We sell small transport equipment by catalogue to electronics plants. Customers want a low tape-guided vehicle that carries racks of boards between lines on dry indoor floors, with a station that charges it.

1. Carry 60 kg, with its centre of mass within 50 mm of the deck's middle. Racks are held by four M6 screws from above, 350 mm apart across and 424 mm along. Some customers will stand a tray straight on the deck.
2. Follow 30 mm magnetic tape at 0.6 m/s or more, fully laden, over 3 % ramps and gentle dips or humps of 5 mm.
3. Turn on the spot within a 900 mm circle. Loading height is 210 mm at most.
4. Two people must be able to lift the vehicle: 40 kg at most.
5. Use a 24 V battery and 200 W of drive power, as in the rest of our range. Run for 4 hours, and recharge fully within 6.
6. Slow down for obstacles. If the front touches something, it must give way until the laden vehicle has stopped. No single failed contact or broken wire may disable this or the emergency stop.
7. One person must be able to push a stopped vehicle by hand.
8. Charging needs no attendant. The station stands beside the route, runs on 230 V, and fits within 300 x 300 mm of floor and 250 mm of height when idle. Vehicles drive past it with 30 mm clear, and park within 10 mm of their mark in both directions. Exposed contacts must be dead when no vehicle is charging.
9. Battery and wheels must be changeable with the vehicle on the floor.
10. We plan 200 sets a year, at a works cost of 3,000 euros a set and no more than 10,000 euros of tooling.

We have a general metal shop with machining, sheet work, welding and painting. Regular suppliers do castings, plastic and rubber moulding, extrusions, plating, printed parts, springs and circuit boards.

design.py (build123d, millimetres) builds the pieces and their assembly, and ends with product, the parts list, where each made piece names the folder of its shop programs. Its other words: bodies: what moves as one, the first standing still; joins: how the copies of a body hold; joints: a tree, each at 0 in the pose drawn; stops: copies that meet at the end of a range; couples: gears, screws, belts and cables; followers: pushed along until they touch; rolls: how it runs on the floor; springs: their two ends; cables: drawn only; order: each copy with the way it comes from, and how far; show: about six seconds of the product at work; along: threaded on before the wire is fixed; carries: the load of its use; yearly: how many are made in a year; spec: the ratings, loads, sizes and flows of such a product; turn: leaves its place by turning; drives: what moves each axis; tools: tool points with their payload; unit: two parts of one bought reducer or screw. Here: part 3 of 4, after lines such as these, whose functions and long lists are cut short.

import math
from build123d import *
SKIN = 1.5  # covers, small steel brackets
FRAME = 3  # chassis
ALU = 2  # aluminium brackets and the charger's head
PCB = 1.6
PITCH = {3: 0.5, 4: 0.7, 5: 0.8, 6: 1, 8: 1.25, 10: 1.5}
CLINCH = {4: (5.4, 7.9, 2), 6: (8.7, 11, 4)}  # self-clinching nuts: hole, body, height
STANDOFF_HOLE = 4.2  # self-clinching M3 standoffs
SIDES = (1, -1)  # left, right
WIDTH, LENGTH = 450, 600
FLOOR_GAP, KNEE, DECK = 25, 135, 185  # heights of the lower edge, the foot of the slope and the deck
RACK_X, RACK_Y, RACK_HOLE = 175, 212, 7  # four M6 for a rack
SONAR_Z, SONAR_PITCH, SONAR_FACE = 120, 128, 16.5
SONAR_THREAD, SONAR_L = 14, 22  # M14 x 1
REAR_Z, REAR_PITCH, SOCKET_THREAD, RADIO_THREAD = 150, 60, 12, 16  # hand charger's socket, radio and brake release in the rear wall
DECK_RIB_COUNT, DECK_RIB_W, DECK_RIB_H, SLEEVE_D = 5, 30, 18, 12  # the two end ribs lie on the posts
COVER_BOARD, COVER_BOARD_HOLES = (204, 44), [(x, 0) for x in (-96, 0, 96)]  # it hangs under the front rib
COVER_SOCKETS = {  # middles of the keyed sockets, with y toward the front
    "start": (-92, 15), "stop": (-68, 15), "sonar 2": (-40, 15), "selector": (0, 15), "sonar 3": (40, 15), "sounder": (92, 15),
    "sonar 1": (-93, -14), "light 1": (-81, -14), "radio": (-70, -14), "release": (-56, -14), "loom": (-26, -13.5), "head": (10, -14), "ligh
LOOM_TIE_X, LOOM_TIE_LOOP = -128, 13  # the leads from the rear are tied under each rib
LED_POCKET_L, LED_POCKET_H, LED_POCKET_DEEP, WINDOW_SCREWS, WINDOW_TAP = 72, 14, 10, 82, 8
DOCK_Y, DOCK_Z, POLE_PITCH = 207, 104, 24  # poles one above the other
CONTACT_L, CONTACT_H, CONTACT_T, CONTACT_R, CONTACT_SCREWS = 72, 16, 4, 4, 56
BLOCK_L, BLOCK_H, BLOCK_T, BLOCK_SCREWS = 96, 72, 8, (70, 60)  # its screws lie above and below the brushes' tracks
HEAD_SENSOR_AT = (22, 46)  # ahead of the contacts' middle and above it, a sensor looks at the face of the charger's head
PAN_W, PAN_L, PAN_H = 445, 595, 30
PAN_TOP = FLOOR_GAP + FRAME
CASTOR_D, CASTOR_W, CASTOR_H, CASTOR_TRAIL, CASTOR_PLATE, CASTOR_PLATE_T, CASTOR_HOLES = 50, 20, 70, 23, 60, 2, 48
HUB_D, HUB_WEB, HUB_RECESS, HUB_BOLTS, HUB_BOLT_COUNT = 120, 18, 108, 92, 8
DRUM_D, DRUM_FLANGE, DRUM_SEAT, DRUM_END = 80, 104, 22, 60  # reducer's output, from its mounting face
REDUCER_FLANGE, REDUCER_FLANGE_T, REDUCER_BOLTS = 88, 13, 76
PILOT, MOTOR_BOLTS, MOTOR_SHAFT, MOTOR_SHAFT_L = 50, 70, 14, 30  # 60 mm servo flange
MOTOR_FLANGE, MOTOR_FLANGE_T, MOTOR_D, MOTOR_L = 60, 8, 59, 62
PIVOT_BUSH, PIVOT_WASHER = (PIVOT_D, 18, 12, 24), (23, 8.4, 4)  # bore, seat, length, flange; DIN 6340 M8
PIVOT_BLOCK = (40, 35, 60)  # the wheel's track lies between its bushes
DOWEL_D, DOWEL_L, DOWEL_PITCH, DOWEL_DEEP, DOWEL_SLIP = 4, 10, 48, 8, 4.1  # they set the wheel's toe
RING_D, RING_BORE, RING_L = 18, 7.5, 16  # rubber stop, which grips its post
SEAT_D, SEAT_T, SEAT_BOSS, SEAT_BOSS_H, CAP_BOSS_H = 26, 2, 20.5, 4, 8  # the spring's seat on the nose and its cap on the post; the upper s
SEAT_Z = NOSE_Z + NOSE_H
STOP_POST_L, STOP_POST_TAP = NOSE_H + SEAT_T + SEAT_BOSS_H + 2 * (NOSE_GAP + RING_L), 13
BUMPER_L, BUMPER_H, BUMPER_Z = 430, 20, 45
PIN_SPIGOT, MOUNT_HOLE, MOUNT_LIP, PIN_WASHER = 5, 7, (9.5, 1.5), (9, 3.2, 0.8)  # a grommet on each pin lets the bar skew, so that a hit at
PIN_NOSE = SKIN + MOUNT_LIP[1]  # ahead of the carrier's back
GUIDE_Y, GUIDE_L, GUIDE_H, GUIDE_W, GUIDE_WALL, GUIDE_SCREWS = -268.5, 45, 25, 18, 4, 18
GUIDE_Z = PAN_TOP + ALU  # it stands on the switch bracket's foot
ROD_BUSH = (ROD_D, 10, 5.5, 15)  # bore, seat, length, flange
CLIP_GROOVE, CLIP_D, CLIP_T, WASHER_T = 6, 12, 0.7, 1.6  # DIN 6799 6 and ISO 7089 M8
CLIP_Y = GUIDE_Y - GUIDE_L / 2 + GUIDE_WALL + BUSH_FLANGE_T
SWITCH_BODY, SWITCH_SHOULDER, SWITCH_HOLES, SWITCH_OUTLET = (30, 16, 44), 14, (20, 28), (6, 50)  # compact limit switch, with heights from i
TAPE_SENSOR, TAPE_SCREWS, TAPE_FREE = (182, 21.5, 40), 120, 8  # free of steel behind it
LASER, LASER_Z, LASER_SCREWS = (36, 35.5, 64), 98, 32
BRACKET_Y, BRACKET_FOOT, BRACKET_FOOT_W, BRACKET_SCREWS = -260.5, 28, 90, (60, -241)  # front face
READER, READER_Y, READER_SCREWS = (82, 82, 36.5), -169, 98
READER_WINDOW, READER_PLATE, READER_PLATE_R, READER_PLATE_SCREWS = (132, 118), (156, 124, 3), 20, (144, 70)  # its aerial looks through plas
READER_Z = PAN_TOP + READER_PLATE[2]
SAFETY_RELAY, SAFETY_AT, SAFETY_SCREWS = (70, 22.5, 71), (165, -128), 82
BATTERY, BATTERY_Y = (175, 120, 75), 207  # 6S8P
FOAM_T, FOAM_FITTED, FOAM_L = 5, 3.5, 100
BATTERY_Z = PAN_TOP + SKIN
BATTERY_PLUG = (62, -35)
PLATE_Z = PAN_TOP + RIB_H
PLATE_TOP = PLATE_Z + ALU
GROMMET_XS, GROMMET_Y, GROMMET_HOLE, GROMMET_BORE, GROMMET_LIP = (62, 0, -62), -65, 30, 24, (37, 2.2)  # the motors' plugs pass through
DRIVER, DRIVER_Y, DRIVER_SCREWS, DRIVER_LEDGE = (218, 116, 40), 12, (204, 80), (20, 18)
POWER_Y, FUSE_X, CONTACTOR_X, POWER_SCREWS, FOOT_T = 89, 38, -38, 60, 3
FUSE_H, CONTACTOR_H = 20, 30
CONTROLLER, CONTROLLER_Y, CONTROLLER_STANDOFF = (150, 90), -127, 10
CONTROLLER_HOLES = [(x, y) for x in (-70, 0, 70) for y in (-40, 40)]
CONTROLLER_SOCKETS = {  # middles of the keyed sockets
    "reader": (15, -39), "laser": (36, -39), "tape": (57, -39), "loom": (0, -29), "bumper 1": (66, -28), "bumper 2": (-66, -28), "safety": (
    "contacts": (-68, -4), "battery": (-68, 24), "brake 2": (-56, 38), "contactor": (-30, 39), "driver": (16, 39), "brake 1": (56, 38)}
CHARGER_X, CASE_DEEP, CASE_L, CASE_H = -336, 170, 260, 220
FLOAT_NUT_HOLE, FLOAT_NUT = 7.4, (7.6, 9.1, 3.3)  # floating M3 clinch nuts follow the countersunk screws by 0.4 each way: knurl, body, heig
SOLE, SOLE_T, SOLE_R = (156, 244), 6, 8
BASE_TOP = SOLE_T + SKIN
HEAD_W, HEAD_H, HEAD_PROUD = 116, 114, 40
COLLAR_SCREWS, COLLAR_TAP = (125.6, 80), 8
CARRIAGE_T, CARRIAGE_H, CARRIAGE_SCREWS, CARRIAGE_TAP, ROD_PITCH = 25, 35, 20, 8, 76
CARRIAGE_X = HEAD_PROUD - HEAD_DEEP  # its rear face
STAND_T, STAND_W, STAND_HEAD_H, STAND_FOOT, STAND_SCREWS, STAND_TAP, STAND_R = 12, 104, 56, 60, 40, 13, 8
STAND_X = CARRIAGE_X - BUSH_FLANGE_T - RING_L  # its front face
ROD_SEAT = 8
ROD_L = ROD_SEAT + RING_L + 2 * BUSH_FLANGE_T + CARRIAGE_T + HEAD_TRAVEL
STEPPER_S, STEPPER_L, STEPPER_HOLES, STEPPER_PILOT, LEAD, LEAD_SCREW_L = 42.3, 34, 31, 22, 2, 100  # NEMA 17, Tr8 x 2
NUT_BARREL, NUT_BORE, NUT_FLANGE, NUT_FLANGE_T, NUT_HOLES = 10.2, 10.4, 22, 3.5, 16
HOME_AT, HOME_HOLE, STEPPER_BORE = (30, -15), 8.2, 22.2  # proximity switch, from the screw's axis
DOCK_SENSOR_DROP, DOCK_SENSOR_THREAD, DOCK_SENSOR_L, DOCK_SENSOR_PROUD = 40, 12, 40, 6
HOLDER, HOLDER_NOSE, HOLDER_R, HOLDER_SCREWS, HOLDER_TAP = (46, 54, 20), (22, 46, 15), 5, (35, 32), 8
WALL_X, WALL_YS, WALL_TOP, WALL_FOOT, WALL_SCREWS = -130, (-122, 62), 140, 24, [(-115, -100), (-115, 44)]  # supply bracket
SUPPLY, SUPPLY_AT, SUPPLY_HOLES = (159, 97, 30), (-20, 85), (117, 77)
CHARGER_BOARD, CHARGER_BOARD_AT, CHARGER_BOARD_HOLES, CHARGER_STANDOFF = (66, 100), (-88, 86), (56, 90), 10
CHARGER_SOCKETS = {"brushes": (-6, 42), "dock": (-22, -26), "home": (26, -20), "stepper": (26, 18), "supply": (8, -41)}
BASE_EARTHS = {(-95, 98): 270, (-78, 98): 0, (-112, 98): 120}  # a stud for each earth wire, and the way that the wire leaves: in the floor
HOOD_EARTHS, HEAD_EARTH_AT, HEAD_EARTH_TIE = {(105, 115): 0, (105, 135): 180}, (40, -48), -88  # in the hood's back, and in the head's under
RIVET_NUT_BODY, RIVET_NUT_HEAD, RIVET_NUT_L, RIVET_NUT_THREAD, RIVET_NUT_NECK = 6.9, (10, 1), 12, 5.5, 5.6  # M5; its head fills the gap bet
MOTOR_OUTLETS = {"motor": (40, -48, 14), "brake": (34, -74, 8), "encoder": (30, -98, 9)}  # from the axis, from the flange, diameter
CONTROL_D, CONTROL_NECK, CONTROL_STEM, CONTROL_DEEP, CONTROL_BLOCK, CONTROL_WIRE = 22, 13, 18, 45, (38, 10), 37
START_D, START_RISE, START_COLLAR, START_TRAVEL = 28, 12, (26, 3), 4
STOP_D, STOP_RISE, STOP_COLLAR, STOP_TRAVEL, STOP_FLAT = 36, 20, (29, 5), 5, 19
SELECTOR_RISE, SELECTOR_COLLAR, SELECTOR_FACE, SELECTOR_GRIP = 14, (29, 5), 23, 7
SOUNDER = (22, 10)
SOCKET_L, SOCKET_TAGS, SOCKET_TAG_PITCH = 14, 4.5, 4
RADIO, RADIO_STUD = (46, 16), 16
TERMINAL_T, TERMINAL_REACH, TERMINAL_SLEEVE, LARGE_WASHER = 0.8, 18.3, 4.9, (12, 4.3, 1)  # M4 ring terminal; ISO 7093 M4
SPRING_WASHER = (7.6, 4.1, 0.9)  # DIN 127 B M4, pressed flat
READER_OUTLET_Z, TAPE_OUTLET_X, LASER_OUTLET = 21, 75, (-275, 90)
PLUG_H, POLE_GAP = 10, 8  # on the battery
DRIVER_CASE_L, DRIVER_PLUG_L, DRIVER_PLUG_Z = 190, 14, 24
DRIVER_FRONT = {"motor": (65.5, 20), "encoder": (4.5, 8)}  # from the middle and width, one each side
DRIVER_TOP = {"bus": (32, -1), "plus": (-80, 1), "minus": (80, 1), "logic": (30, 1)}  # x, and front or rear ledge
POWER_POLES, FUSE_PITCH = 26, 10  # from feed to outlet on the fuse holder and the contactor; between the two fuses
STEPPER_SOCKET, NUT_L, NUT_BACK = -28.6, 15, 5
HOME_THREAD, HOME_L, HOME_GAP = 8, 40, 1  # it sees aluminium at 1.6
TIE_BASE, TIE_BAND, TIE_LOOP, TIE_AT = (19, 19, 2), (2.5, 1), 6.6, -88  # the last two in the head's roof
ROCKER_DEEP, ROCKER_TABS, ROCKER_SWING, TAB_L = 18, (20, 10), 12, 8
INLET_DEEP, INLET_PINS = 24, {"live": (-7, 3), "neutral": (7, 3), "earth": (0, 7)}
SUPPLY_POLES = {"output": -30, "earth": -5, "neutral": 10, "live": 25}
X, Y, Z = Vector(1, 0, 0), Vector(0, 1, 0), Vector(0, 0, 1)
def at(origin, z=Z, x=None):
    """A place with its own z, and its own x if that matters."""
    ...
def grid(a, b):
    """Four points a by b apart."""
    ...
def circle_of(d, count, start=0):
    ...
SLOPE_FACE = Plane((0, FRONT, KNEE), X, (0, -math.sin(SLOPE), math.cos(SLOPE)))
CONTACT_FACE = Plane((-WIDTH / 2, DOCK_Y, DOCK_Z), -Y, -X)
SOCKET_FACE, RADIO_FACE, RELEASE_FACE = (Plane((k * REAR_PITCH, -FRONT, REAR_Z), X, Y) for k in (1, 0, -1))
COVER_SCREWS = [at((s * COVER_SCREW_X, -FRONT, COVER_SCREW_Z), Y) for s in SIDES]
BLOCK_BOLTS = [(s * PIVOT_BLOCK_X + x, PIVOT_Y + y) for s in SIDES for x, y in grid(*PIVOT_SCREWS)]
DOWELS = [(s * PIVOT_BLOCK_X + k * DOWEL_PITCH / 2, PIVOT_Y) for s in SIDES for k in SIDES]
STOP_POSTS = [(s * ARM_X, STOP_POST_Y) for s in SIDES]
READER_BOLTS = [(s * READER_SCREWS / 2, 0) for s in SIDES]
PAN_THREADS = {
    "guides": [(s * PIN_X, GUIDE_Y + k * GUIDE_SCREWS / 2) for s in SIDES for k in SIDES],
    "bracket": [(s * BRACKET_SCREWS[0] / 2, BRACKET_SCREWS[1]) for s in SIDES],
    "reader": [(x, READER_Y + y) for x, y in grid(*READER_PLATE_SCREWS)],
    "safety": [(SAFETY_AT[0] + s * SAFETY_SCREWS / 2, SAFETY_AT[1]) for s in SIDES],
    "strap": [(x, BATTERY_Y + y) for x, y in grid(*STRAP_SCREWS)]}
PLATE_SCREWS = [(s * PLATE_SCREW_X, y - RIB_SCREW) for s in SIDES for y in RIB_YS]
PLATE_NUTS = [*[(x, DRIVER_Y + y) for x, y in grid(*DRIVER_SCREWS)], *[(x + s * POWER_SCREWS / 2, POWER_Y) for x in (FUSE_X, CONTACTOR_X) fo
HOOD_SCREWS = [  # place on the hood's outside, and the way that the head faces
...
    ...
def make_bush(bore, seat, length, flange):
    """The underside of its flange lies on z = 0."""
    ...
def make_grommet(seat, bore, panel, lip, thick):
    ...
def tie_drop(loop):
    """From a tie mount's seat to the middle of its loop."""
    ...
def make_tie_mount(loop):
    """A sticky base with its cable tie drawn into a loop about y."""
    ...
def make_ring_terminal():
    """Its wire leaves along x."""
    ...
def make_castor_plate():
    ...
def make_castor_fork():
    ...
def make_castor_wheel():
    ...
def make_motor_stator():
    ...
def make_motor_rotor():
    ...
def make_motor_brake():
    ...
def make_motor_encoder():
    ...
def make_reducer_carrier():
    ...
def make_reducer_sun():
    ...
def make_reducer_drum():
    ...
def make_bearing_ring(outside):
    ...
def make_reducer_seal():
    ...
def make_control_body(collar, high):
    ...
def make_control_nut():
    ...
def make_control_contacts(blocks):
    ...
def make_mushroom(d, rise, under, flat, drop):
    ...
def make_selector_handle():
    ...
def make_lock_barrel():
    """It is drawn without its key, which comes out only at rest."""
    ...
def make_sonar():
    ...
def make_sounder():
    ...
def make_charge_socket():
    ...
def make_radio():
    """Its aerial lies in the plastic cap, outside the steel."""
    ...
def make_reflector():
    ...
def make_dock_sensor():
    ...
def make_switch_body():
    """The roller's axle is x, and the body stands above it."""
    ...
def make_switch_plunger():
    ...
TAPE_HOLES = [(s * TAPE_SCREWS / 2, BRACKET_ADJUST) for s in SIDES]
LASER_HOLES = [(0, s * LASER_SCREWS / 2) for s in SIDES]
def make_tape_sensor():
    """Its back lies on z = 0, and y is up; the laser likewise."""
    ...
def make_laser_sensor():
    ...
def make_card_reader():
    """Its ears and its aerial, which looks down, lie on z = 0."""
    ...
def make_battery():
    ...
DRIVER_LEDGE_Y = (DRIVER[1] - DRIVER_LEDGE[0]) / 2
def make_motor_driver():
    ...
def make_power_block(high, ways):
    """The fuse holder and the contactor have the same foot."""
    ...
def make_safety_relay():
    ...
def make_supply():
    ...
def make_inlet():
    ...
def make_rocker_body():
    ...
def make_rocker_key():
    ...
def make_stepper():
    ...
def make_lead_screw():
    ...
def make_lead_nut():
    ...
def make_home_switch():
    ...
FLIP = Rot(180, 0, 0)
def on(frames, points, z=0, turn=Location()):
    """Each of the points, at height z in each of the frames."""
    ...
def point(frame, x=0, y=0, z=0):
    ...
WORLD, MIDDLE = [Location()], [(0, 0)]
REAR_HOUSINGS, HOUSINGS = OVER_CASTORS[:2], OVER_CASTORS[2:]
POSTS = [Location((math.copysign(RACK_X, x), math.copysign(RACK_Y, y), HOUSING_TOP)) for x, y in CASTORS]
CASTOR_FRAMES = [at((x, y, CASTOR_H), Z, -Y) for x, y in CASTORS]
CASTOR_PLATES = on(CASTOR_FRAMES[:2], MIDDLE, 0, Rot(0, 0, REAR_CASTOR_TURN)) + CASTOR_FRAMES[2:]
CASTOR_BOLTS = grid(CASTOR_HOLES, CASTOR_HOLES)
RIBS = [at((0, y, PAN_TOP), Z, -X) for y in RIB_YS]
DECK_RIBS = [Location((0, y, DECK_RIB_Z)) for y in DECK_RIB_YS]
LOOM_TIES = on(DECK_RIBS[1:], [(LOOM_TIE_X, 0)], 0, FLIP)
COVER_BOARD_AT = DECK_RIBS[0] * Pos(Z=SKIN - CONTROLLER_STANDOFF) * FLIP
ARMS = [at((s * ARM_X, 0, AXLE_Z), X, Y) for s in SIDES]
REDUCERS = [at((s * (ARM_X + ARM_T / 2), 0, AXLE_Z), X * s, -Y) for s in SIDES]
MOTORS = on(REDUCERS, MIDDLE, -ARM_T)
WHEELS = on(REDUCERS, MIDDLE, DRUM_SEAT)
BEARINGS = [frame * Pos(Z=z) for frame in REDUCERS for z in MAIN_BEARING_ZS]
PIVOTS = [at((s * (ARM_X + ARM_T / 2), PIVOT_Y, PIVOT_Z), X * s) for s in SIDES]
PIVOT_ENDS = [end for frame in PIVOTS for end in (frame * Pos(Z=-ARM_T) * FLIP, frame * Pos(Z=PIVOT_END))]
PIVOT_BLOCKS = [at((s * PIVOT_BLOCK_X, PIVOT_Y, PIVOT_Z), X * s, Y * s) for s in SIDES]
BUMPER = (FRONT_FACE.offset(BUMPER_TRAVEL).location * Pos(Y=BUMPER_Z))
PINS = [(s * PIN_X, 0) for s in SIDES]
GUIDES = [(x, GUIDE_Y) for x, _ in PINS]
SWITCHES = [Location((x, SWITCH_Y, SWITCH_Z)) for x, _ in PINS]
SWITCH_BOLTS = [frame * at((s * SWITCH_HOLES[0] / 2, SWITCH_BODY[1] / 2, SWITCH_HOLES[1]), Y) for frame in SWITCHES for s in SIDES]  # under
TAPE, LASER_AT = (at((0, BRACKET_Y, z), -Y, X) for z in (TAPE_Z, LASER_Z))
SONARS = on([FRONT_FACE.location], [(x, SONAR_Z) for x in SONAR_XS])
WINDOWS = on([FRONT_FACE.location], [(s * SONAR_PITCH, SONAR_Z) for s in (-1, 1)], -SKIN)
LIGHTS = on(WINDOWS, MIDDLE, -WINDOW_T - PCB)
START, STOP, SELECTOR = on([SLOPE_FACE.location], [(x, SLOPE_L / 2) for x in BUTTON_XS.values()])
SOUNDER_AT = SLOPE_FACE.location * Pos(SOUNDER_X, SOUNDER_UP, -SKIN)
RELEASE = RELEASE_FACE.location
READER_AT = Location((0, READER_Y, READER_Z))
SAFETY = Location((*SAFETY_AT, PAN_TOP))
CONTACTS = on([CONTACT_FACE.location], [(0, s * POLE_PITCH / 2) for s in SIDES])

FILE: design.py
CONTACT_TERMINALS = on(CONTACTS, [(CONTACT_SCREWS / 2, 0)], -SKIN - BLOCK_T, FLIP)
HEAD_SENSOR = CONTACT_FACE.location * Pos(*HEAD_SENSOR_AT)
PACK = Location((0, BATTERY_Y, BATTERY_Z))
DRIVER_AT, FUSE, CONTACTOR = on(WORLD, [(0, DRIVER_Y), (FUSE_X, POWER_Y), (CONTACTOR_X, POWER_Y)], PLATE_TOP)
CONTROLLER_AT = Location((0, CONTROLLER_Y, PLATE_Z + CONTROLLER_STANDOFF))
CHARGER = Location((CHARGER_X, DOCK_Y, 0))


def slide(x):
    """A place on the lead screw's axis: z toward the vehicle, y up."""
    return CHARGER * at((x, 0, DOCK_Z), X, Y)


HEAD, CARRIAGE, STAND, HOLDER_AT = slide(HEAD_PROUD), slide(CARRIAGE_X), slide(STAND_X), slide(HEAD_PROUD - ALU)
STEPPER = STAND * Pos(Z=-STAND_T) * Rot(0, 0, -90)
RODS = [(s * ROD_PITCH / 2, 0) for s in SIDES]
BRUSHES = on([HOLDER_AT], [(0, s * POLE_PITCH / 2) for s in SIDES], -HOLDER[2])
BRUSH_TERMINALS = [frame * Pos(Z=-LARGE_WASHER[2]) * Rot(0, 0, a) * FLIP for frame, a in zip(BRUSHES, (90, 135))]
DOCK_SENSOR = HEAD * Pos(Y=-DOCK_SENSOR_DROP)
TIE, EARTH_TIE = HEAD * at((0, HEAD_H / 2 - ALU, TIE_AT), -Y, X), HEAD * at((HEAD_EARTH_AT[0], ALU - HEAD_H / 2, HEAD_EARTH_TIE), Y, X)
HOME = CARRIAGE * Pos(*HOME_AT, -HOME_GAP)
SUPPLY_FRAME = CHARGER * at((WALL_X, *SUPPLY_AT), X, Y)
CHARGER_BOARD_FRAME = CHARGER * at((WALL_X + CHARGER_STANDOFF, *CHARGER_BOARD_AT), X, Y)
ROCKER, INLET = CHARGER * ROCKER_FACE.location, CHARGER * INLET_FACE.location
EARTH_STUDS = [*on([CHARGER], BASE_EARTHS, SOLE_T), *[CHARGER * face.location for face in HOOD_EARTH_FACES], HEAD * HEAD_EARTH_FACE.location]
EARTH_TERMINALS = [*[stud * Location((0, 0, SKIN), (0, 0, a)) for stud, a in zip(EARTH_STUDS, (*BASE_EARTHS.values(), *HOOD_EARTHS.values()))], EARTH_STUDS[-1] * Pos(Z=ALU)]

if __name__ == "__main__":
    m4x8, m4_clinch, m3_sunk, m3x6 = make_button_screw(4, 8), make_clinch_nut(4, *CLINCH[4]), make_cross_screw(), make_button_screw(3, 6)
    standoff, ring, rod_bush, terminal = make_tube(STANDOFF_HOLE, 3, CONTROLLER_STANDOFF), make_stop_ring(), make_bush(*ROD_BUSH), make_ring_terminal()
    control_nut, one_block, three_blocks = make_control_nut(), make_control_contacts(1), make_control_contacts(3)
    selector_body, m12_sensor, m12_nut = make_control_body(*SELECTOR_COLLAR), make_dock_sensor(), make_nut(DOCK_SENSOR_THREAD, 17, 4)
    m4_nut, large_washer = make_nut(4, 7, 3.2), make_tube(*LARGE_WASHER)

    def each(places, piece):
        return [place * piece for place in places]

    assembly = Compound(children=[
        Pos(Z=FLOOR_GAP) * make_chassis_pan(),  # Chassis pan-1
        *each(HOUSINGS, make_castor_housing()),  # Castor housing
        *each(REAR_HOUSINGS, make_rear_housing()),  # Rear housing
        *each(POSTS, make_deck_post()),  # Deck post
        *each(RIBS, make_cross_rib()),  # Cross rib
        *each(on(COVER_SCREWS, MIDDLE, (PAN_L - LENGTH) / 2), make_rivet_nut()),  # Rivet nut
        *each(on(CASTOR_PLATES, CASTOR_BOLTS, FRAME), make_clinch_nut(6, *CLINCH[6])),  # Castor nut
        *each(CASTOR_PLATES, make_castor_plate()),  # Castor plate
        *each(CASTOR_FRAMES, make_castor_fork()),  # Castor fork
        *each(CASTOR_FRAMES, make_castor_wheel()),  # Castor wheel
        *each(on(CASTOR_PLATES, CASTOR_BOLTS, -CASTOR_PLATE_T, FLIP), make_cap_screw(6, 10)),  # Castor screw

        *each(ARMS, make_swing_arm()),  # Swing arm
        *each(PIVOTS, make_pivot_shaft()),  # Pivot shaft
        *each(PIVOT_ENDS, make_tube(*PIVOT_WASHER)),  # Pivot washer
        *each(on(PIVOT_ENDS, MIDDLE, PIVOT_WASHER[2]), make_button_screw(8, 20)),  # Pivot screw
        *each(PIVOT_BLOCKS, make_pivot_block()),  # Pivot block
        *each([b * t * Pos(Z=PIVOT_BLOCK[2] / 2) for b in PIVOT_BLOCKS for t in (Location(), FLIP)], make_bush(*PIVOT_BUSH)),  # Pivot bush
        *each(on(WORLD, DOWELS, FLOOR_GAP), make_pin(DOWEL_D, DOWEL_L)),  # Block dowel
        *each(on(WORLD, BLOCK_BOLTS, FLOOR_GAP, FLIP), make_button_screw(6, 16)),  # Block screw
        *each(MOTORS, make_motor_stator()),  # Motor stator

        *each(MOTORS, make_motor_rotor()),  # Motor rotor
        *each(MOTORS, make_motor_brake()),  # Motor brake
        *each(MOTORS, make_motor_encoder()),  # Motor encoder
        *each(on(MOTORS, circle_of(MOTOR_BOLTS, 4, 45), -MOTOR_FLANGE_T, FLIP), make_cap_screw(5, 20)),  # Motor screw
        *each(REDUCERS, make_reducer_carrier()),  # Reducer carrier
        *each(REDUCERS, make_reducer_sun()),  # Reducer sun
        *each(REDUCERS, make_reducer_drum()),  # Reducer drum
        *each(BEARINGS, make_bearing_ring(False)),  # Bearing inner ring
        *each(BEARINGS, make_bearing_ring(True)),  # Bearing outer ring
        *each(on(REDUCERS, MIDDLE, REDUCER_FLANGE_T + 1), make_reducer_seal()),  # Reducer seal
        *each(on(MOTORS, circle_of(REDUCER_BOLTS, 4), 0, FLIP), make_cap_screw(5, 30)),  # Reducer screw
        *each(WHEELS, make_wheel_hub()),  # Wheel hub
        *each(WHEELS, make_wheel_tread()),  # Wheel tread
        *each(on(WHEELS, circle_of(HUB_BOLTS, HUB_BOLT_COUNT), HUB_WEB), make_cap_screw(5, 25)),  # Hub screw
        *each(on(WORLD, STOP_POSTS, PAN_TOP), make_stop_post()),  # Stop post
        *each(on(WORLD, STOP_POSTS, FLOOR_GAP, FLIP), make_button_screw(5, 12)),  # Post screw
        *each(on(WORLD, STOP_POSTS, SEAT_Z), make_spring_seat()),  # Spring seat
        *each(on(WORLD, STOP_POSTS, SEAT_Z + SEAT_T), make_arm_spring()),  # Arm spring
        *each(on(WORLD, STOP_POSTS, PAN_TOP + STOP_POST_L), make_spring_cap()),  # Spring cap
        *each(on(WORLD, STOP_POSTS, PAN_TOP + STOP_POST_L + CAP_BOSS_H + SEAT_T), make_button_screw(5, 20)),  # Spring screw
        *each(on(WORLD, STOP_POSTS, PAN_TOP) + on(WORLD, STOP_POSTS, PAN_TOP + STOP_POST_L - RING_L) + on([STAND], RODS), ring),  # Stop ring

        BUMPER * make_bumper_carrier(),  # Bumper carrier-1
        BUMPER * Pos(Z=SKIN) * make_bumper_strip(),  # Bumper strip-1
        *each([BUMPER * at((s * BUMPER_L / 2, 0, 0), X * s, Y * s) for s in SIDES], make_bumper_cap()),  # Bumper cap
        *each(on([BUMPER], PINS, 0, FLIP), make_bumper_pin()),  # Bumper pin
        *each(on([BUMPER], PINS), make_grommet(MOUNT_HOLE, PIN_SPIGOT, SKIN, *MOUNT_LIP)),  # Bumper grommet
        *each(on([BUMPER], PINS, PIN_NOSE), make_tube(*PIN_WASHER)),  # Grommet washer
        *each(on([BUMPER], PINS, PIN_NOSE + PIN_WASHER[2]), make_button_screw(3, 8)),  # Pin screw
        *each(on(WORLD, GUIDES, PAN_TOP), make_switch_bracket()),  # Switch bracket
        *each(on(WORLD, GUIDES, GUIDE_Z), make_pin_guide()),  # Pin guide
        *each([at((x, GUIDE_Y - s * (GUIDE_L / 2 - GUIDE_WALL), BUMPER_Z), Y * s) for x, _ in PINS for s in SIDES], rod_bush),  # Pin bush
        *each(on(WORLD, PAN_THREADS["guides"], GUIDE_Z + GUIDE_WALL), make_button_screw(4, 10)),  # Guide screw
        *each([at((x, CLIP_Y, BUMPER_Z), Y, -Z) for x, _ in PINS], make_clip()),  # Pin clip
        *each([at((x, CLIP_Y + CLIP_T, BUMPER_Z), Y) for x, _ in PINS], make_tube(16, 8.4, WASHER_T)),  # Pin washer
        *each([at((x, CLIP_Y + CLIP_T + WASHER_T, BUMPER_Z), Y) for x, _ in PINS], make_pin_spring()),  # Pin spring
        *each(SWITCHES, make_switch_body()),  # Bumper switch
        *each(SWITCHES, make_switch_plunger()),  # Switch plunger
        *each(on(SWITCH_BOLTS, MIDDLE, -SWITCH_BODY[1] - ALU, FLIP), make_button_screw(4, 25)),  # Switch screw
        *each(SWITCH_BOLTS, make_nut(4, 7, 5)),  # Switch nut

        Pos(0, BRACKET_Y, PAN_TOP) * make_sensor_bracket(),  # Sensor bracket-1
        TAPE * make_tape_sensor(),  # Tape sensor-1
        LASER_AT * make_laser_sensor(),  # Laser sensor-1
        *each(on([TAPE], TAPE_HOLES, -ALU, FLIP) + on([LASER_AT], LASER_HOLES, -ALU, FLIP), m4x8),  # Sensor screw
        *each(on(WORLD, PAN_THREADS["bracket"], PAN_TOP + ALU), m4x8),  # Bracket screw
        Pos(0, READER_Y, PAN_TOP) * make_reader_plate(),  # Reader plate-1
        READER_AT * make_card_reader(),  # Card reader-1
        *each(on([READER_AT], READER_BOLTS, -READER_PLATE[2], FLIP), make_button_screw(4, 12)),  # Reader bolt
        *each(on([READER_AT], READER_BOLTS, FOOT_T), make_nut(4, 7, 5)),  # Reader nut
        *each(on(WORLD, PAN_THREADS["reader"], READER_Z), m4x8),  # Reader screw
        SAFETY * make_safety_relay(),  # Safety relay-1
        *each(on(WORLD, PAN_THREADS["safety"], PAN_TOP + FOOT_T), m4x8),  # Relay screw
        Pos(0, BATTERY_Y, PAN_TOP) * make_battery_tray(),  # Battery tray-1
        PACK * make_battery(),  # Battery-1
        PACK * Pos(Z=BATTERY[2] + FOAM_FITTED) * make_battery_pad(),  # Battery pad-1
        PACK * make_battery_strap(),  # Battery strap-1
        *each(on(WORLD, PAN_THREADS["strap"], BATTERY_Z + SKIN), m4x8),  # Strap screw
        Pos(Z=PLATE_Z) * make_electronics_plate(),  # Electronics plate-1
        *each(on(WORLD, PLATE_SCREWS, PLATE_TOP), m4x8),  # Plate screw
        *each(on(WORLD, PLATE_NUTS, PLATE_Z, FLIP), m4_clinch),  # Plate nut
        *each(on(WORLD, [(x, GROMMET_Y) for x in GROMMET_XS], PLATE_Z), make_grommet(GROMMET_HOLE, GROMMET_BORE, ALU, *GROMMET_LIP)),  # Grommet
        DRIVER_AT * make_motor_driver(),  # Motor driver-1
        FUSE * make_power_block(FUSE_H, 2),  # Fuse holder-1
        CONTACTOR * make_power_block(CONTACTOR_H, 1),  # Contactor-1
        *each(on(WORLD, PLATE_NUTS, PLATE_TOP + FOOT_T), m4x8),  # Unit screw
        *each(on([CONTROLLER_AT], CONTROLLER_HOLES, -CONTROLLER_STANDOFF), standoff),  # Controller standoff
        CONTROLLER_AT * make_controller_board(),  # Controller board-1
        *each(on([CONTROLLER_AT], CONTROLLER_HOLES, PCB), m3x6),  # Controller screw

        make_cover(),  # Cover-1
        *each(DECK_RIBS, make_deck_rib()),  # Deck rib
        *each(on([DECK_RIBS[0], DECK_RIBS[-1]], [(s * RACK_X, 0) for s in SIDES], SKIN), make_rack_sleeve()),  # Rack sleeve
        *each(COVER_SCREWS, make_button_screw(5, 16)),  # Cover screw
        *each(LOOM_TIES, make_tie_mount(LOOM_TIE_LOOP)),  # Loom tie
        *each(on([COVER_BOARD_AT], COVER_BOARD_HOLES, -CONTROLLER_STANDOFF), standoff),  # Cover standoff
        COVER_BOARD_AT * make_cover_board(),  # Cover board-1
        *each(on([COVER_BOARD_AT], COVER_BOARD_HOLES, PCB), m3x6),  # Cover board screw
        *each(SONARS, make_sonar()),  # Ultrasonic sensor
        *each(on(SONARS, MIDDLE, -SKIN, FLIP), make_nut(SONAR_THREAD, 17, 4)),  # Sensor nut
        *each(WINDOWS, make_light_window()),  # Light window
        *each(LIGHTS, make_light_board()),  # Light board
        *each(on(LIGHTS, [(s * WINDOW_SCREWS / 2, 0) for s in SIDES], 0, FLIP), make_button_screw(3, 8)),  # Light screw
        START * make_control_body(*START_COLLAR),  # Start body-1
        START * make_mushroom(START_D, START_RISE, START_COLLAR[1] + START_TRAVEL, START_D / 2, 1.5),  # Start head-1
        START * Pos(Z=-SKIN) * control_nut,  # Start nut-1
        START * one_block,  # Start contacts-1
        STOP * make_control_body(*STOP_COLLAR),  # Stop body-1
        STOP * make_mushroom(STOP_D, STOP_RISE, STOP_COLLAR[1] + STOP_TRAVEL, STOP_FLAT, 3),  # Stop head-1
        STOP * Pos(Z=-SKIN) * control_nut,  # Stop nut-1
        STOP * three_blocks,  # Stop contacts-1
        SELECTOR * selector_body,  # Selector body-1
        SELECTOR * make_selector_handle(),  # Selector handle-1
        SELECTOR * Pos(Z=-SKIN) * control_nut,  # Selector nut-1
        SELECTOR * one_block,  # Selector contacts-1
        RELEASE * selector_body,  # Release body-1
        RELEASE * make_lock_barrel(),  # Release barrel-1
        RELEASE * Pos(Z=-SKIN) * control_nut,  # Release nut-1
        RELEASE * three_blocks,  # Release contacts-1
        RADIO_FACE.location * make_radio(),  # Radio-1
        RADIO_FACE.offset(-SKIN).location * FLIP * make_nut(RADIO_THREAD, 22, 5),  # Radio nut-1
        SOUNDER_AT * make_sounder(),  # Sounder-1
        SOCKET_FACE.location * make_charge_socket(),  # Charge socket-1
        SOCKET_FACE.offset(-SKIN).location * FLIP * make_nut(SOCKET_THREAD, 14, 4.3),  # Socket nut-1
        CONTACT_FACE.location * Pos(Y=-DOCK_SENSOR_DROP) * make_reflector(),  # Reflector-1
        HEAD_SENSOR * m12_sensor,  # Head sensor-1
        *each([HEAD_SENSOR, HEAD_SENSOR * Pos(Z=-SKIN) * FLIP], m12_nut),  # Head sensor nut
        CONTACT_FACE.location * make_contact_block(),  # Contact block-1
        *each(on([CONTACT_FACE.location], grid(*BLOCK_SCREWS)), make_button_screw(3, 8)),  # Contact block screw
        *each(CONTACTS, make_contact_plate()),  # Contact plate
        *each(on(CONTACTS, [(s * CONTACT_SCREWS / 2, 0) for s in SIDES]), make_sunk_screw(4, 16)),  # Contact screw
        *each(CONTACT_TERMINALS, terminal),  # Contact terminal
        *each(on(CONTACT_TERMINALS, MIDDLE, TERMINAL_T), make_tube(*SPRING_WASHER)),  # Contact washer
        *each(on(CONTACT_TERMINALS, MIDDLE, TERMINAL_T + SPRING_WASHER[2]) + on(CONTACT_TERMINALS, [(-CONTACT_SCREWS, 0)]), m4_nut),  # Contact nut

        CHARGER * make_charger_base(),  # Charger base-1
        CHARGER * make_charger_hood(),  # Charger hood-1
        *each([CHARGER * at(p, way) for p, way in HOOD_SCREWS], m3_sunk),  # Hood screw
        *each([CHARGER * at(p - way * SKIN, -way) for p, way in HOOD_NUTS], make_clinch_nut(3, *FLOAT_NUT)),  # Hood nut
        CHARGER * make_sole_plate(),  # Sole plate-1
        slide(0) * make_collar(),  # Collar-1
        *each(on([slide(0)], grid(*COLLAR_SCREWS), -SKIN, FLIP), make_button_screw(3, 8)),  # Collar screw
        STAND * make_motor_stand(),  # Motor stand-1
        *each(on([CHARGER], STAND_BOLTS, 0, FLIP), make_sunk_screw(5, 16)),  # Stand screw
        STEPPER * make_stepper(),  # Stepper-1
        STEPPER * make_lead_screw(),  # Lead screw-1
        *each(on([STAND], grid(STEPPER_HOLES, STEPPER_HOLES)), make_cap_screw(3, 16)),  # Stepper screw
        *each(on([STAND], RODS, -ROD_SEAT), make_guide_rod()),  # Guide rod
        *each(on([STAND], RODS, -STAND_T, FLIP), make_button_screw(4, 12)),  # Rod screw
        *each(on([STAND], RODS, ROD_L - ROD_SEAT), large_washer),  # Rod washer
        *each(on([STAND], RODS, ROD_L - ROD_SEAT + LARGE_WASHER[2]), m4x8),  # Rod end screw
        HOME * make_home_switch(),  # Home switch-1
        *each(on([STAND], [HOME_AT], -STAND_T, FLIP) + on([STAND], [HOME_AT]), make_nut(HOME_THREAD, 13, 4)),  # Home nut
        CARRIAGE * make_carriage(),  # Carriage-1
        *each(on([CARRIAGE], RODS, 0, FLIP) + on([CARRIAGE], RODS, CARRIAGE_T), rod_bush),  # Carriage bush
        CARRIAGE * make_lead_nut(),  # Lead nut-1
        *each(on([CARRIAGE], circle_of(NUT_HOLES, 4, 45), -NUT_FLANGE_T, FLIP), make_cap_screw(3, 10)),  # Lead nut screw
        HEAD * make_head(),  # Head-1
        *each([HEAD * at(p, way) for p, way in HEAD_SCREWS], m3_sunk),  # Head screw
        *each([TIE, EARTH_TIE], make_tie_mount(TIE_LOOP)),  # Tie mount
        DOCK_SENSOR * m12_sensor,  # Dock sensor-1
        *each([DOCK_SENSOR, DOCK_SENSOR * Pos(Z=-ALU) * FLIP], m12_nut),  # Dock nut
        HOLDER_AT * make_brush_holder(),  # Brush holder-1
        *each(BRUSHES, make_brush()),  # Brush
        *each(on(BRUSHES, MIDDLE, HOLDER[2] + HOLDER_STEPS[1]), make_brush_spring()),  # Brush spring
        *each(on(BRUSHES, MIDDLE, 0, FLIP), large_washer),  # Brush washer
        *each(BRUSH_TERMINALS, terminal),  # Brush terminal
        *each(on(BRUSH_TERMINALS, MIDDLE, TERMINAL_T), m4x8),  # Brush screw
        CHARGER * Pos(WALL_X, 0, BASE_TOP) * make_supply_bracket(),  # Supply bracket-1
        *each(on([CHARGER], WALL_SCREWS, BASE_TOP + SKIN), m4_clinch),  # Wall nut
        *each(on([CHARGER], WALL_SCREWS, 0, FLIP), make_sunk_screw(4, 12)),  # Wall screw
        SUPPLY_FRAME * make_supply(),  # Supply-1
        *each(on([SUPPLY_FRAME], grid(*SUPPLY_HOLES), SKIN), m3x6),  # Supply screw
        *each(on([CHARGER_BOARD_FRAME], grid(*CHARGER_BOARD_HOLES), -CHARGER_STANDOFF), standoff),  # Charger standoff
        CHARGER_BOARD_FRAME * make_charger_board(),  # Charger board-1
        *each(on([CHARGER_BOARD_FRAME], grid(*CHARGER_BOARD_HOLES), PCB), m3x6),  # Charger board screw
        *each(EARTH_STUDS, make_pin(4, 12)),  # Earth stud
        *each(EARTH_TERMINALS, terminal),  # Earth terminal
        *each(on(EARTH_TERMINALS, MIDDLE, TERMINAL_T), make_tube(*SPRING_WASHER)),  # Earth washer
        *each(on(EARTH_TERMINALS, MIDDLE, TERMINAL_T + SPRING_WASHER[2]), m4_nut),  # Earth nut
        INLET * make_inlet(),  # Mains inlet-1
        ROCKER * make_rocker_body(),  # Rocker body-1
        ROCKER * make_rocker_key(),  # Rocker key-1
    ])


# ================================================================ Product
def copies(name, last, first=1):
    return [f"{name}-{k}" for k in range(first, last + 1)]


def share(k, counts):
    """The copies that fall to module k, of so many of each name."""
    return [c for name, n in counts.items() for c in copies(name, k * n, (k - 1) * n + 1)]


def made(name, material, finish, **more):
    return {name: {"folder": name.lower().replace(" ", "_"), "material": material, "finish": finish, **more}}


def standard(size, *names, **more):
    return {name: {"bought": size, **more} for name in names}


def unit(title, parts):
    """parts: name -> material, finish, grams and any threads."""
    return {name: {"bought": title, "material": material, "finish": finish, "grams": grams, **({"threads": threads} if threads else {})}
            for name, (material, finish, grams, *threads) in parts.items()}


def thread(male, d, start, end, pitch=None, x=0, y=0):
    return {"male": male, "d": d, "pitch": pitch or PITCH[d], "from": [x, y, start], "to": [x, y, end]}


def tappings(d, points, start, end):
    return [thread(False, d, start, end, x=x, y=y) for x, y in points]


def control(name, title, head, colour, collar="black plastic"):
    return unit(title, {
        f"{name} body": ("pa6", collar, 12, thread(True, CONTROL_D, -SKIN, -CONTROL_NECK, 1.5)), f"{name} {head}": ("pa6", colour, 8),
        f"{name} nut": ("pa6", "grey plastic", 3, thread(False, CONTROL_D, 0, -6, 1.5)), f"{name} contacts": ("pa6", "grey plastic", 22)})


def put(names, way=Z, travel=40, **more):
    return {"put": [names] if isinstance(names, str) else names, "from": list(way), "travel": travel, **more}


def put_by(names, *moves):
    return {"put": [names] if isinstance(names, str) else names, "path": [list(m) for m in moves]}


def group(name, *steps):
    return {"group": name, "steps": list(steps)}


def by_way(name, ways, first=1):
    """Screws that go in from several sides, a step for each side."""
    sides = {tuple(way) for way in ways}
    return [put([f"{name}-{first + k}" for k, way in enumerate(ways) if tuple(way) == side], side, 20) for side in sorted(sides)]


def joint(name, kind, parent, place, axis, travel=None, **more):
    return {"name": name, "type": kind, "on": parent, "moves": name, "at": list(place), "axis": list(axis), **({"range": travel} if travel else {}), **more}


def run(body, d, *corners):
    """Points of a cable that runs straight between its corners, and takes each at 3.6 diameters."""
    line = [Vector(c) for c in corners]
    ways = [(b - a).normalized() for a, b in zip(line, line[1:])]
    through = [(line[0], ways[0])]
    for p, a, b in zip(line[1:], ways, ways[1:]):
        back = 3.6 * d * math.tan(math.radians(a.get_angle(b)) / 2)
        through += [(p - a * back, a), (p + b * back, b)]
    return [[body, list(p), list(way)] for p, way in [*through, (line[-1], ways[-1])]]


def cable(d, colour, *corners, body="chassis"):
    return {"d": d, "finish": f"{colour} plastic", "through": run(body, d, *corners)}


def arch(start, end, z):
    """Up from one terminal, across at height z, and down to the other."""
    return start, (start.X, start.Y, z), (end.X, end.Y, z), end


SIGNAL, ENCODER_LEAD, MOTOR_LEAD, HEAVY, LIGHT_WIRE, HOOK_UP, SAFETY_LEAD, LOOM = 3, 4, 6, 4, 2.5, 1.6, 5, 7  # outside diameters
# Signal and encoder leads are screened pairs, a motor lead is 4 x 1.5 mm2, a heavy one 4 mm2 or 2 x 0.75 mm2, and the single wires are 1.5 and 0.34 mm2.
# A bumper switch's lead has 4 cores, the safety relay's 11, and the loom 24.
LANES = (142, 150, 157, 162)  # heights at which cables cross
COVER_LANE = 134  # the height of the wires to the cover's buttons
BLOCKS = (1, 0, -1)  # the three contact blocks of the stop button and of the brake release
SOCKET_DEPTH, SOCKET_PITCH, POWER_PITCH = 5, 2.5, 5.08


def socket(name, along=0):
    x, y = CONTROLLER_SOCKETS[name]
    return point(CONTROLLER_AT, x, y + along, PCB + SOCKET_DEPTH)


def cover_socket(name):
    return point(COVER_BOARD_AT, *COVER_SOCKETS[name], PCB + SOCKET_DEPTH)


def level(start, z):
    """Straight up or down from a plug to height z."""
    return start, (start.X, start.Y, z)


def from_socket(name, *corners):
    return cable(SIGNAL, "grey", *level(socket(name), LANES[0]), *corners)


def wires(plug, z, *routes):
    """From the pins of one plug, each by its own corners."""
    starts = [plug + X * SOCKET_PITCH * ((len(routes) - 1) / 2 - k) for k in range(len(routes))]
    return [cable(HOOK_UP, ("white", "yellow")[k % 2], *level(start, z), *corners) for k, (start, corners) in enumerate(zip(starts, routes))]


def to_contact(frame, side, y=0):
    end, corner = (point(frame, side * (CONTROL_BLOCK[0] / 2 + out), y, -CONTROL_WIRE) for out in (0, 10 - y / 3))
    return (corner.X, -232, COVER_LANE + y / 2), corner, end


def front_cables():
    """All that sits in the cover's front plugs into the cover board."""
    ends = {**{f"sonar {k}": point(frame, z=-SONAR_L) for k, frame in enumerate(SONARS, 1)}, **{f"light {k}": point(frame, z=-SOCKET_DEPTH) for k, frame in enumerate(LIGHTS, 1)}}
    cables = [cable(SIGNAL, "grey", *level(cover_socket(name), SONAR_Z), (end.X, -248, SONAR_Z), end) for name, end in ends.items()]
    for name, frame in (("start", START), ("selector", SELECTOR)):
        cables += wires(cover_socket(name), COVER_LANE, *[to_contact(frame, s) for s in SIDES])
    cables += wires(cover_socket("stop"), COVER_LANE, *[to_contact(STOP, s, k * CONTROL_BLOCK[1]) for s in SIDES for k in BLOCKS])
    ends = [[point(SOUNDER_AT, -SOUNDER[0] / 2 - out, s * SOCKET_PITCH, -SOUNDER[1] / 2) for out in (14 - 2 * s, 0)] for s in SIDES]
    return cables + wires(cover_socket("sounder"), COVER_LANE, *[((corner.X, -240, COVER_LANE), corner, end) for corner, end in ends])


def rear_cables():
    """Nine leads run forward through the ties under the deck. The loom and the charge wires end in a loop over the electronics plate, so that the cover lifts 180 before its two plugs are pulled."""
    tied = [point(LOOM_TIES[0], x, 0, tie_drop(LOOM_TIE_LOOP) + z) for x, z in [(0, 0), *circle_of(LOOM_TIE_LOOP - 4.4, 8)]]

    def bundle(k, start, end):
        return (tied[k].X, start, tied[k].Z), (tied[k].X, end, tied[k].Z)

    radio, plug = point(RADIO_FACE.location, z=-RADIO_STUD), cover_socket("release")
    pairs = [point(RELEASE, -CONTROL_BLOCK[0] / 2, k * CONTROL_BLOCK[1], -CONTROL_WIRE) for k in BLOCKS]  # one for each contact of the brake release
    sensor = point(HEAD_SENSOR, z=DOCK_SENSOR_PROUD - DOCK_SENSOR_L)
    leads = [*[([start], plug + X * k * (SIGNAL + 1)) for k, start in zip(BLOCKS, pairs)], ([radio, Vector(radio.X, 248, radio.Z)], cover_socket("radio")), ([sensor, sensor + X * 20], cover_socket("head"))]
    cables = [cable(SIGNAL, "grey", *start, *bundle(k, start[-1].Y, -140), (end.X, -172, COVER_LANE + 4), *level(end, COVER_LANE + 4)[::-1]) for k, (start, end) in enumerate(leads)]
    plates = [point(frame, TERMINAL_REACH - 4, 0, TERMINAL_SLEEVE / 2) for frame in CONTACT_TERMINALS]
    tags = [point(SOCKET_FACE.location, 0, s * SOCKET_TAG_PITCH, -SOCKET_L - SOCKET_TAGS) for s in SIDES]
    for k, (start, y, colour) in enumerate(((plates[0], 148, "red"), (plates[1], 140, "black"), (tags[0], 242, "black"), (tags[1], 242, "red"))):
        end, z = socket("contacts", (1.5 - k) * POWER_PITCH), LANES[0] + 3 * k
        loop = [(-106, -168, z), (-106, -88, z), (-87, -88, z), (-87, end.Y, z)]
        cables.append(cable(LIGHT_WIRE, colour, start, (start.X, y, start.Z), *bundle(len(leads) + k, y, -168), *loop, *level(end, z)[::-1]))
    start, end = point(COVER_BOARD_AT, COVER_SOCKETS["loom"][0], -COVER_BOARD[1] / 2 + 4, PCB + 3.4), socket("loom")
    return [*cables, cable(LOOM, "black", start, *[(x, y, start.Z) for x, y in ((start.X, -102), (54, -102), (54, end.Y), (end.X, end.Y))], end)]

def driver_top(name):
    x, s = DRIVER_TOP[name]
    return point(DRIVER_AT, x, s * DRIVER_LEDGE_Y, DRIVER_LEDGE[1] + PLUG_H)


def power_cables():
    plus, minus = (point(PACK, BATTERY_PLUG[0] - s * POLE_GAP / 2, BATTERY_PLUG[1], BATTERY[2] + PLUG_H) for s in SIDES)
    return [
        cable(HEAVY, "red", *arch(plus, point(FUSE, POWER_POLES / 2, 0, FUSE_H), LANES[1])),
        cable(HEAVY, "red", *arch(point(FUSE, -POWER_POLES / 2, FUSE_PITCH / 2, FUSE_H), point(CONTACTOR, POWER_POLES / 2, FUSE_PITCH / 2, CONTACTOR_H), LANES[2])),
        cable(HEAVY, "red", *arch(point(CONTACTOR, -POWER_POLES / 2, 0, CONTACTOR_H), driver_top("plus"), LANES[2])),
        cable(HEAVY, "black", *arch(minus, driver_top("minus"), LANES[2])),
        cable(LIGHT_WIRE, "red", *arch(point(FUSE, -POWER_POLES / 2, -FUSE_PITCH / 2, FUSE_H), socket("battery", POWER_PITCH / 2), LANES[3])),
        cable(LIGHT_WIRE, "black", *arch(driver_top("logic"), socket("battery", -POWER_PITCH / 2), LANES[3])),
        cable(SIGNAL, "grey", *arch(point(CONTACTOR, z=CONTACTOR_H), socket("contactor"), LANES[2])),
        cable(SIGNAL, "grey", *arch(driver_top("bus"), socket("driver"), LANES[2])),
        cable(SAFETY_LEAD, "yellow", *arch(point(SAFETY, z=SAFETY_RELAY[2]), socket("safety"), LANES[1]))]


def chassis_cables():
    tape = point(TAPE, TAPE_OUTLET_X, TAPE_SENSOR[2] / 2 + 6, TAPE_SENSOR[1] / 2)
    laser = Vector(LASER[0] / 2 + 6, *LASER_OUTLET)
    reader = point(READER_AT, 0, -READER[1] / 2 - 6, READER_OUTLET_Z)
    cables = [
        from_socket("tape", (tape.X, -188, LANES[0] - 6), (tape.X, -188, 95), (tape.X, tape.Y, 95), tape),
        from_socket("laser", (50, -188, LANES[0] - 6), (50, -188, laser.Z), (50, laser.Y, laser.Z), laser),
        from_socket("reader", (0, -188, LANES[0] - 6), (0, -188, 95), (0, reader.Y - 13, 95), reader - Y * 13, reader)]
    for k, frame in enumerate(SWITCHES, 1):
        end = point(frame, 0, SWITCH_BODY[1] / 2 + SWITCH_OUTLET[0], SWITCH_OUTLET[1])
        cables.append(cable(HEAVY, "yellow", *level(socket(f"bumper {k}"), LANES[0] + 2), (end.X, -186, LANES[0] - 2), (end.X, -186, end.Z), end))
    return cables


def drive_cables(k, s, side):
    """Each hangs free between the swinging motor and its grommet."""
    plug_y, plug_z = DRIVER_Y - DRIVER[1] / 2 + DRIVER_LEDGE[0] - DRIVER_PLUG_L, PLATE_TOP + DRIVER_PLUG_Z
    cables = []
    for name, d, colour, x, y in (("motor", MOTOR_LEAD, "orange", DRIVER_FRONT["motor"][0], GROMMET_Y), ("encoder", ENCODER_LEAD, "green", DRIVER_FRONT["encoder"][0], GROMMET_Y + 2),
                                  ("brake", SIGNAL, "grey", GROMMET_XS[0] - 5, GROMMET_Y)):
        reach, z, _ = MOTOR_OUTLETS[name]
        rest = arch(Vector(s * x, y, PLATE_Z - 4), socket(f"brake {k}"), LANES[0]) if name == "brake" else [(s * x, y, PLATE_Z - 4), (s * x, y, plug_z), (s * x, plug_y, plug_z)]
        cables.append({"d": d, "finish": f"{colour} plastic", "through": [[f"{side} arm", list(point(MOTORS[k - 1], reach, 0, z)), list(-Y)], *run("chassis", d, *rest)]})
    return cables


def charger_cables():
    def inside(*corners):
        return [c if isinstance(c, Vector) else point(CHARGER, *c) for c in corners]

    def wire(d, colour, *corners):
        return cable(d, colour, *inside(*corners), body="charger")

    def board(name, along=0, out=SOCKET_DEPTH):
        x, y = CHARGER_SOCKETS[name]
        return point(CHARGER_BOARD_FRAME, x + along, y, PCB + out)

    def pole(name, out=2):
        return point(SUPPLY_FRAME, SUPPLY[0] / 2 + out, SUPPLY_POLES[name], -SUPPLY[2] / 2)

    def pin(name, out=0):
        return point(INLET, *INLET_PINS[name], -INLET_DEEP - TAB_L - out)

    def ring(k, out=-4):
        return point(EARTH_TERMINALS[k], TERMINAL_REACH + out, 0, TERMINAL_SLEEVE / 2)

    cables = [
        wire(LIGHT_WIRE, "green", pin("earth"), pin("earth", 12), pin("earth", 12) + Z * 22, ring(3, 18), ring(3)),
        wire(LIGHT_WIRE, "green", ring(0), ring(0, 10), Vector(ring(0).X, DOCK_Y + 76, pole("earth").Z), pole("earth", 16), pole("earth")),
        wire(LIGHT_WIRE, "green", ring(2), ring(2, 8), ring(2, 8) + Z * 190, ring(4, 47), ring(4)),
        wire(HEAVY, "black", pole("output"), pole("output", 20), (-97, 79, 45), board("supply", out=21), board("supply")),
        wire(SIGNAL, "grey", point(HOME, z=-HOME_L), point(HOME, z=-HOME_L - 14), (-116, HOME_AT[0], 66), (-97, -20, 66), board("home", out=21), board("home"))]
    ribbon = inside(point(STEPPER, 0, -STEPPER_S / 2 - 2, STEPPER_SOCKET), point(STEPPER, 0, -38, STEPPER_SOCKET), (-95, -40, DOCK_Z), board("stepper", out=23), board("stepper"))
    cables += [wire(HOOK_UP, colour, *[p + Z * (k - 1.5) * SOCKET_PITCH for p in ribbon]) for k, colour in enumerate(("red", "black", "white", "yellow"))]
    for name, colour, s in (("live", "brown", -1), ("neutral", "blue", 1)):
        fed, switched = (point(ROCKER, k * ROCKER_TABS[0] / 2, s * ROCKER_TABS[1] / 2, -ROCKER_DEEP - TAB_L) for k in SIDES)
        cables.append(wire(LIGHT_WIRE, colour, pin(name), Vector(fed.X, pin(name).Y, pin(name).Z), fed))
        cables.append(wire(LIGHT_WIRE, colour, switched, Vector(switched.X, switched.Y, pole(name).Z), pole(name, 15), pole(name)))
    for s, frame in zip(SIDES, BRUSH_TERMINALS):  # up inside the head, over the carriage, and in a loop to the board
        start, bend = (point(frame, TERMINAL_REACH + out, 0, TERMINAL_SLEEVE / 2) for out in (-4, 9))
        tied, end = point(TIE, s * LIGHT_WIRE / 2, 0, tie_drop(TIE_LOOP)), board("brushes", -s * POWER_PITCH / 2)
        aside = [bend] if s < 0 else []
        cables.append({"d": LIGHT_WIRE, "finish": "red plastic" if s > 0 else "black plastic", "through": [
            *run("head", LIGHT_WIRE, start, *aside, Vector(bend.X, bend.Y, tied.Z), tied + X * 25, tied - X * 12),
            *run("charger", LIGHT_WIRE, Vector(CHARGER_X - 85, end.Y, 205), Vector(CHARGER_X - 100, end.Y, 205), Vector(CHARGER_X - 100, end.Y, end.Z), end)]})
    tied = point(EARTH_TIE, z=tie_drop(TIE_LOOP))  # the tie takes the pull off the head's earth stud, and the wire rolls in a loop behind the head
    cables.append({"d": LIGHT_WIRE, "finish": "green plastic", "through": [
        *run("head", LIGHT_WIRE, ring(5), ring(5, 3), tied + X * 6, tied - X * 20),
        *run("charger", LIGHT_WIRE, *inside((-37, 74, 20), (-22, 74, 20), Vector(CHARGER_X - 22, ring(1).Y, 20), ring(1, 8), ring(1)))]})
    start, end = point(DOCK_SENSOR, z=DOCK_SENSOR_PROUD - DOCK_SENSOR_L), board("dock")
    cables.append({"d": SIGNAL, "finish": "grey plastic", "through": [
        *run("head", SIGNAL, *inside(start, (-6, 0, start.Z), (-36, -42, start.Z), (CARRIAGE_X, -42, start.Z))),
        *run("charger", SIGNAL, Vector(CHARGER_X - 80, end.Y, 20), Vector(CHARGER_X - 97, end.Y, 20), Vector(CHARGER_X - 97, end.Y, end.Z), end)]})
    return cables


MODULES = list(zip((1, 2), SIDES, ("left", "right")))
CASTOR_SET = {"Castor plate": 1, "Castor fork": 1, "Castor wheel": 1}
CASTOR_SEATS = copies("Rear housing", 2) + copies("Castor housing", 2)
MOTOR_SET = {"Motor stator": 1, "Motor rotor": 1, "Motor brake": 1, "Motor encoder": 1}
REDUCER_SET = {"Reducer carrier": 1, "Reducer sun": 1, "Reducer drum": 1, "Bearing inner ring": 2, "Bearing outer ring": 2, "Reducer seal": 1}
BUSH_PAIRS = (("Pivot bush", "Pivot block"), ("Pin bush", "Pin guide"))
END_RIBS = ("Deck rib-1", f"Deck rib-{DECK_RIB_COUNT}")
OUT_OF_SLOPE = SLOPE_FACE.z_dir


def drive_steps(k, s, side):
    inner, outer = 2 * k - 1, 2 * k
    return [
        group(f"{side} wheel", put(f"Wheel hub-{k}"), {"put": [f"Wheel tread-{k}"], "in_place": "poured"}),  # the melt is injected round the blasted and primed rim, in the tread's own mould
        group(f"{side} block", put(f"Pivot block-{k}"), put(f"Pivot bush-{inner}", X * s), put(f"Pivot bush-{outer}", -X * s), put(share(k, {"Block dowel": 2}), -Z)),
        group(f"{side} drive", put(f"Swing arm-{k}"), put(f"Pivot shaft-{k}", X * s), put(f"Pivot washer-{inner}", -X * s), put(f"Pivot screw-{inner}", -X * s),
              put(share(k, REDUCER_SET), X * s), put(share(k, {"Reducer screw": 4}), -X * s), put(share(k, MOTOR_SET), -X * s), put(share(k, {"Motor screw": 4}), -X * s, 110),
              put(f"@{side} block", X * s, 80), put(f"Pivot washer-{outer}", X * s), put(f"Pivot screw-{outer}", X * s)),
        put(f"@{side} drive", Z, 200), put(share(k, {"Block screw": 4}), -Z, 20), put(f"@{side} wheel", X * s, 80), put(share(k, {"Hub screw": HUB_BOLT_COUNT}), X * s, 60)]


def control_steps(name, head, way=OUT_OF_SLOPE):
    return [put([f"{name} body-1", f"{name} {head}-1"], way), put(f"{name} nut-1", -way, 20), put(f"{name} contacts-1", -way, 20)]


GREY, BLACK, ZINC, BRIGHT, ALUMINIUM = "#62646f paint", "black paint", "zinc steel", "stainless steel", "aluminium"
DC01, S235, SHEET_ALU, BAR_ALU, STAINLESS, ACETAL = "steel DC01", "mild steel S235", "aluminium 5052-H32", "aluminium 6061-T6", "stainless steel 303", "acetal (POM)"
MOTOR_NAME = "brushless servo motor 24 V 100 W 3000 rpm, 60 mm flange, with 1 N m spring brake and 2500-line encoder"
REDUCER_NAME = "planetary wheel reducer 30:1, 150 kg, on two 6810 ball bearings, with lip seal"
STEPPER_NAME = "NEMA 17 stepper motor 1.3 A with Tr8 x 2 lead screw, 100 long, and flanged nut"

product = {
    "name": "Low flat-deck tape-guided vehicle with side charger",
    "yearly": 200,
    "pieces": {
        **made("Cover", DC01, GREY), **made("Deck rib", DC01, GREY), **made("Rack sleeve", S235, GREY), **made("Cover board", "FR4", "green plastic"),
        **made("Light window", "acrylic", "#d8d8d8 plastic"), **made("Light board", "FR4", "white plastic"),
        **made("Contact block", "phenolic laminate", "black plastic"), **made("Contact plate", "copper", "nickel"),
        **made("Chassis pan", S235, BLACK), **made("Castor housing", S235, BLACK), **made("Deck post", S235, BLACK), **made("Cross rib", S235, BLACK),
        **made("Rear housing", S235, BLACK), **made("Reader plate", ACETAL, "black plastic"),
        **made("Swing arm", BAR_ALU, ALUMINIUM), **made("Pivot block", BAR_ALU, ALUMINIUM), **made("Wheel hub", BAR_ALU, ALUMINIUM), **made("Wheel tread", "TPU", "#e8761e rubber"),
        **made("Pivot shaft", STAINLESS, BRIGHT), **made("Stop post", STAINLESS, BRIGHT), **made("Stop ring", "rubber EPDM", "black rubber"),
        **made("Spring seat", BAR_ALU, ALUMINIUM), **made("Spring cap", BAR_ALU, ALUMINIUM), **made("Arm spring", "stainless steel 304", BRIGHT),
        **made("Bumper carrier", DC01, GREY), **made("Bumper strip", "rubber EPDM", "#d9781e rubber"), **made("Bumper pin", "alloy steel 42CrMo4", "nickel"),
        **made("Pin guide", "aluminium 6063-T6", ALUMINIUM), **made("Pin spring", "stainless steel 304", BRIGHT), **made("Bumper cap", "rubber EPDM", "#55565c rubber"), **made("Switch bracket", SHEET_ALU, ALUMINIUM),
        **made("Sensor bracket", SHEET_ALU, ALUMINIUM), **made("Electronics plate", SHEET_ALU, ALUMINIUM), **made("Controller board", "FR4", "green plastic"),
        **made("Battery tray", DC01, BLACK), **made("Battery strap", DC01, BLACK), **made("Battery pad", "foam", "black foam"),
        **made("Charger base", DC01, BLACK), **made("Charger hood", DC01, BLACK), **made("Supply bracket", DC01, ZINC), **made("Charger board", "FR4", "green plastic"),
        **made("Sole plate", SHEET_ALU, ALUMINIUM), **made("Collar", ACETAL, "#d0d0d0 plastic"), **made("Head", SHEET_ALU, BLACK), **made("Brush holder", "phenolic laminate", "black plastic"),
        **made("Brush", "copper", "nickel"), **made("Brush spring", "stainless steel 304", BRIGHT),
        **made("Carriage", BAR_ALU, ALUMINIUM), **made("Motor stand", BAR_ALU, ALUMINIUM), **made("Guide rod", STAINLESS, BRIGHT),

        **unit(MOTOR_NAME, {"Motor stator": ("aluminium and laminated steel", BLACK, 680), "Motor rotor": ("steel", "steel", 280),
                            "Motor brake": ("steel", ZINC, 280), "Motor encoder": ("pbt", "black plastic", 60)}),
        **unit(REDUCER_NAME, {
            "Reducer carrier": ("steel", "blackened steel", 720, *tappings(5, circle_of(REDUCER_BOLTS, 4), 0, REDUCER_FLANGE_T)), "Reducer sun": ("steel", "steel", 150),
            "Reducer drum": ("steel", "steel", 560, *tappings(5, circle_of(HUB_BOLTS, HUB_BOLT_COUNT), DRUM_SEAT, REDUCER_FLANGE_T + 1)),
            "Bearing inner ring": ("steel", "steel", 24), "Bearing outer ring": ("steel", "steel", 28), "Reducer seal": ("rubber NBR", "black rubber", 3)}),
        **unit("swivel castor, top plate 60 x 60, 50 x 20 rubber, 50 kg", {"Castor plate": (ZINC, ZINC, 86), "Castor fork": (ZINC, ZINC, 93), "Castor wheel": ("rubber", "grey", 33)}),
        **unit("hardened clamping washer DIN 6340 M8, 8.4 x 23 x 4", {"Pivot washer": ("hardened steel", "blackened steel", 11.3)}),
        **unit("blind rivet nut M5, flat head, sheet 0.5-3, steel", {"Rivet nut": (ZINC, ZINC, 1.96, thread(False, 5, RIVET_NUT_THREAD - RIVET_NUT_L, -RIVET_NUT_L))}),
        **unit("floating self-clinching nut M3, 0.4 of float each way, for a 7.4 mm hole", {"Hood nut": (ZINC, ZINC, 1.6, thread(False, 3, 0, FLOAT_NUT[2]))}),
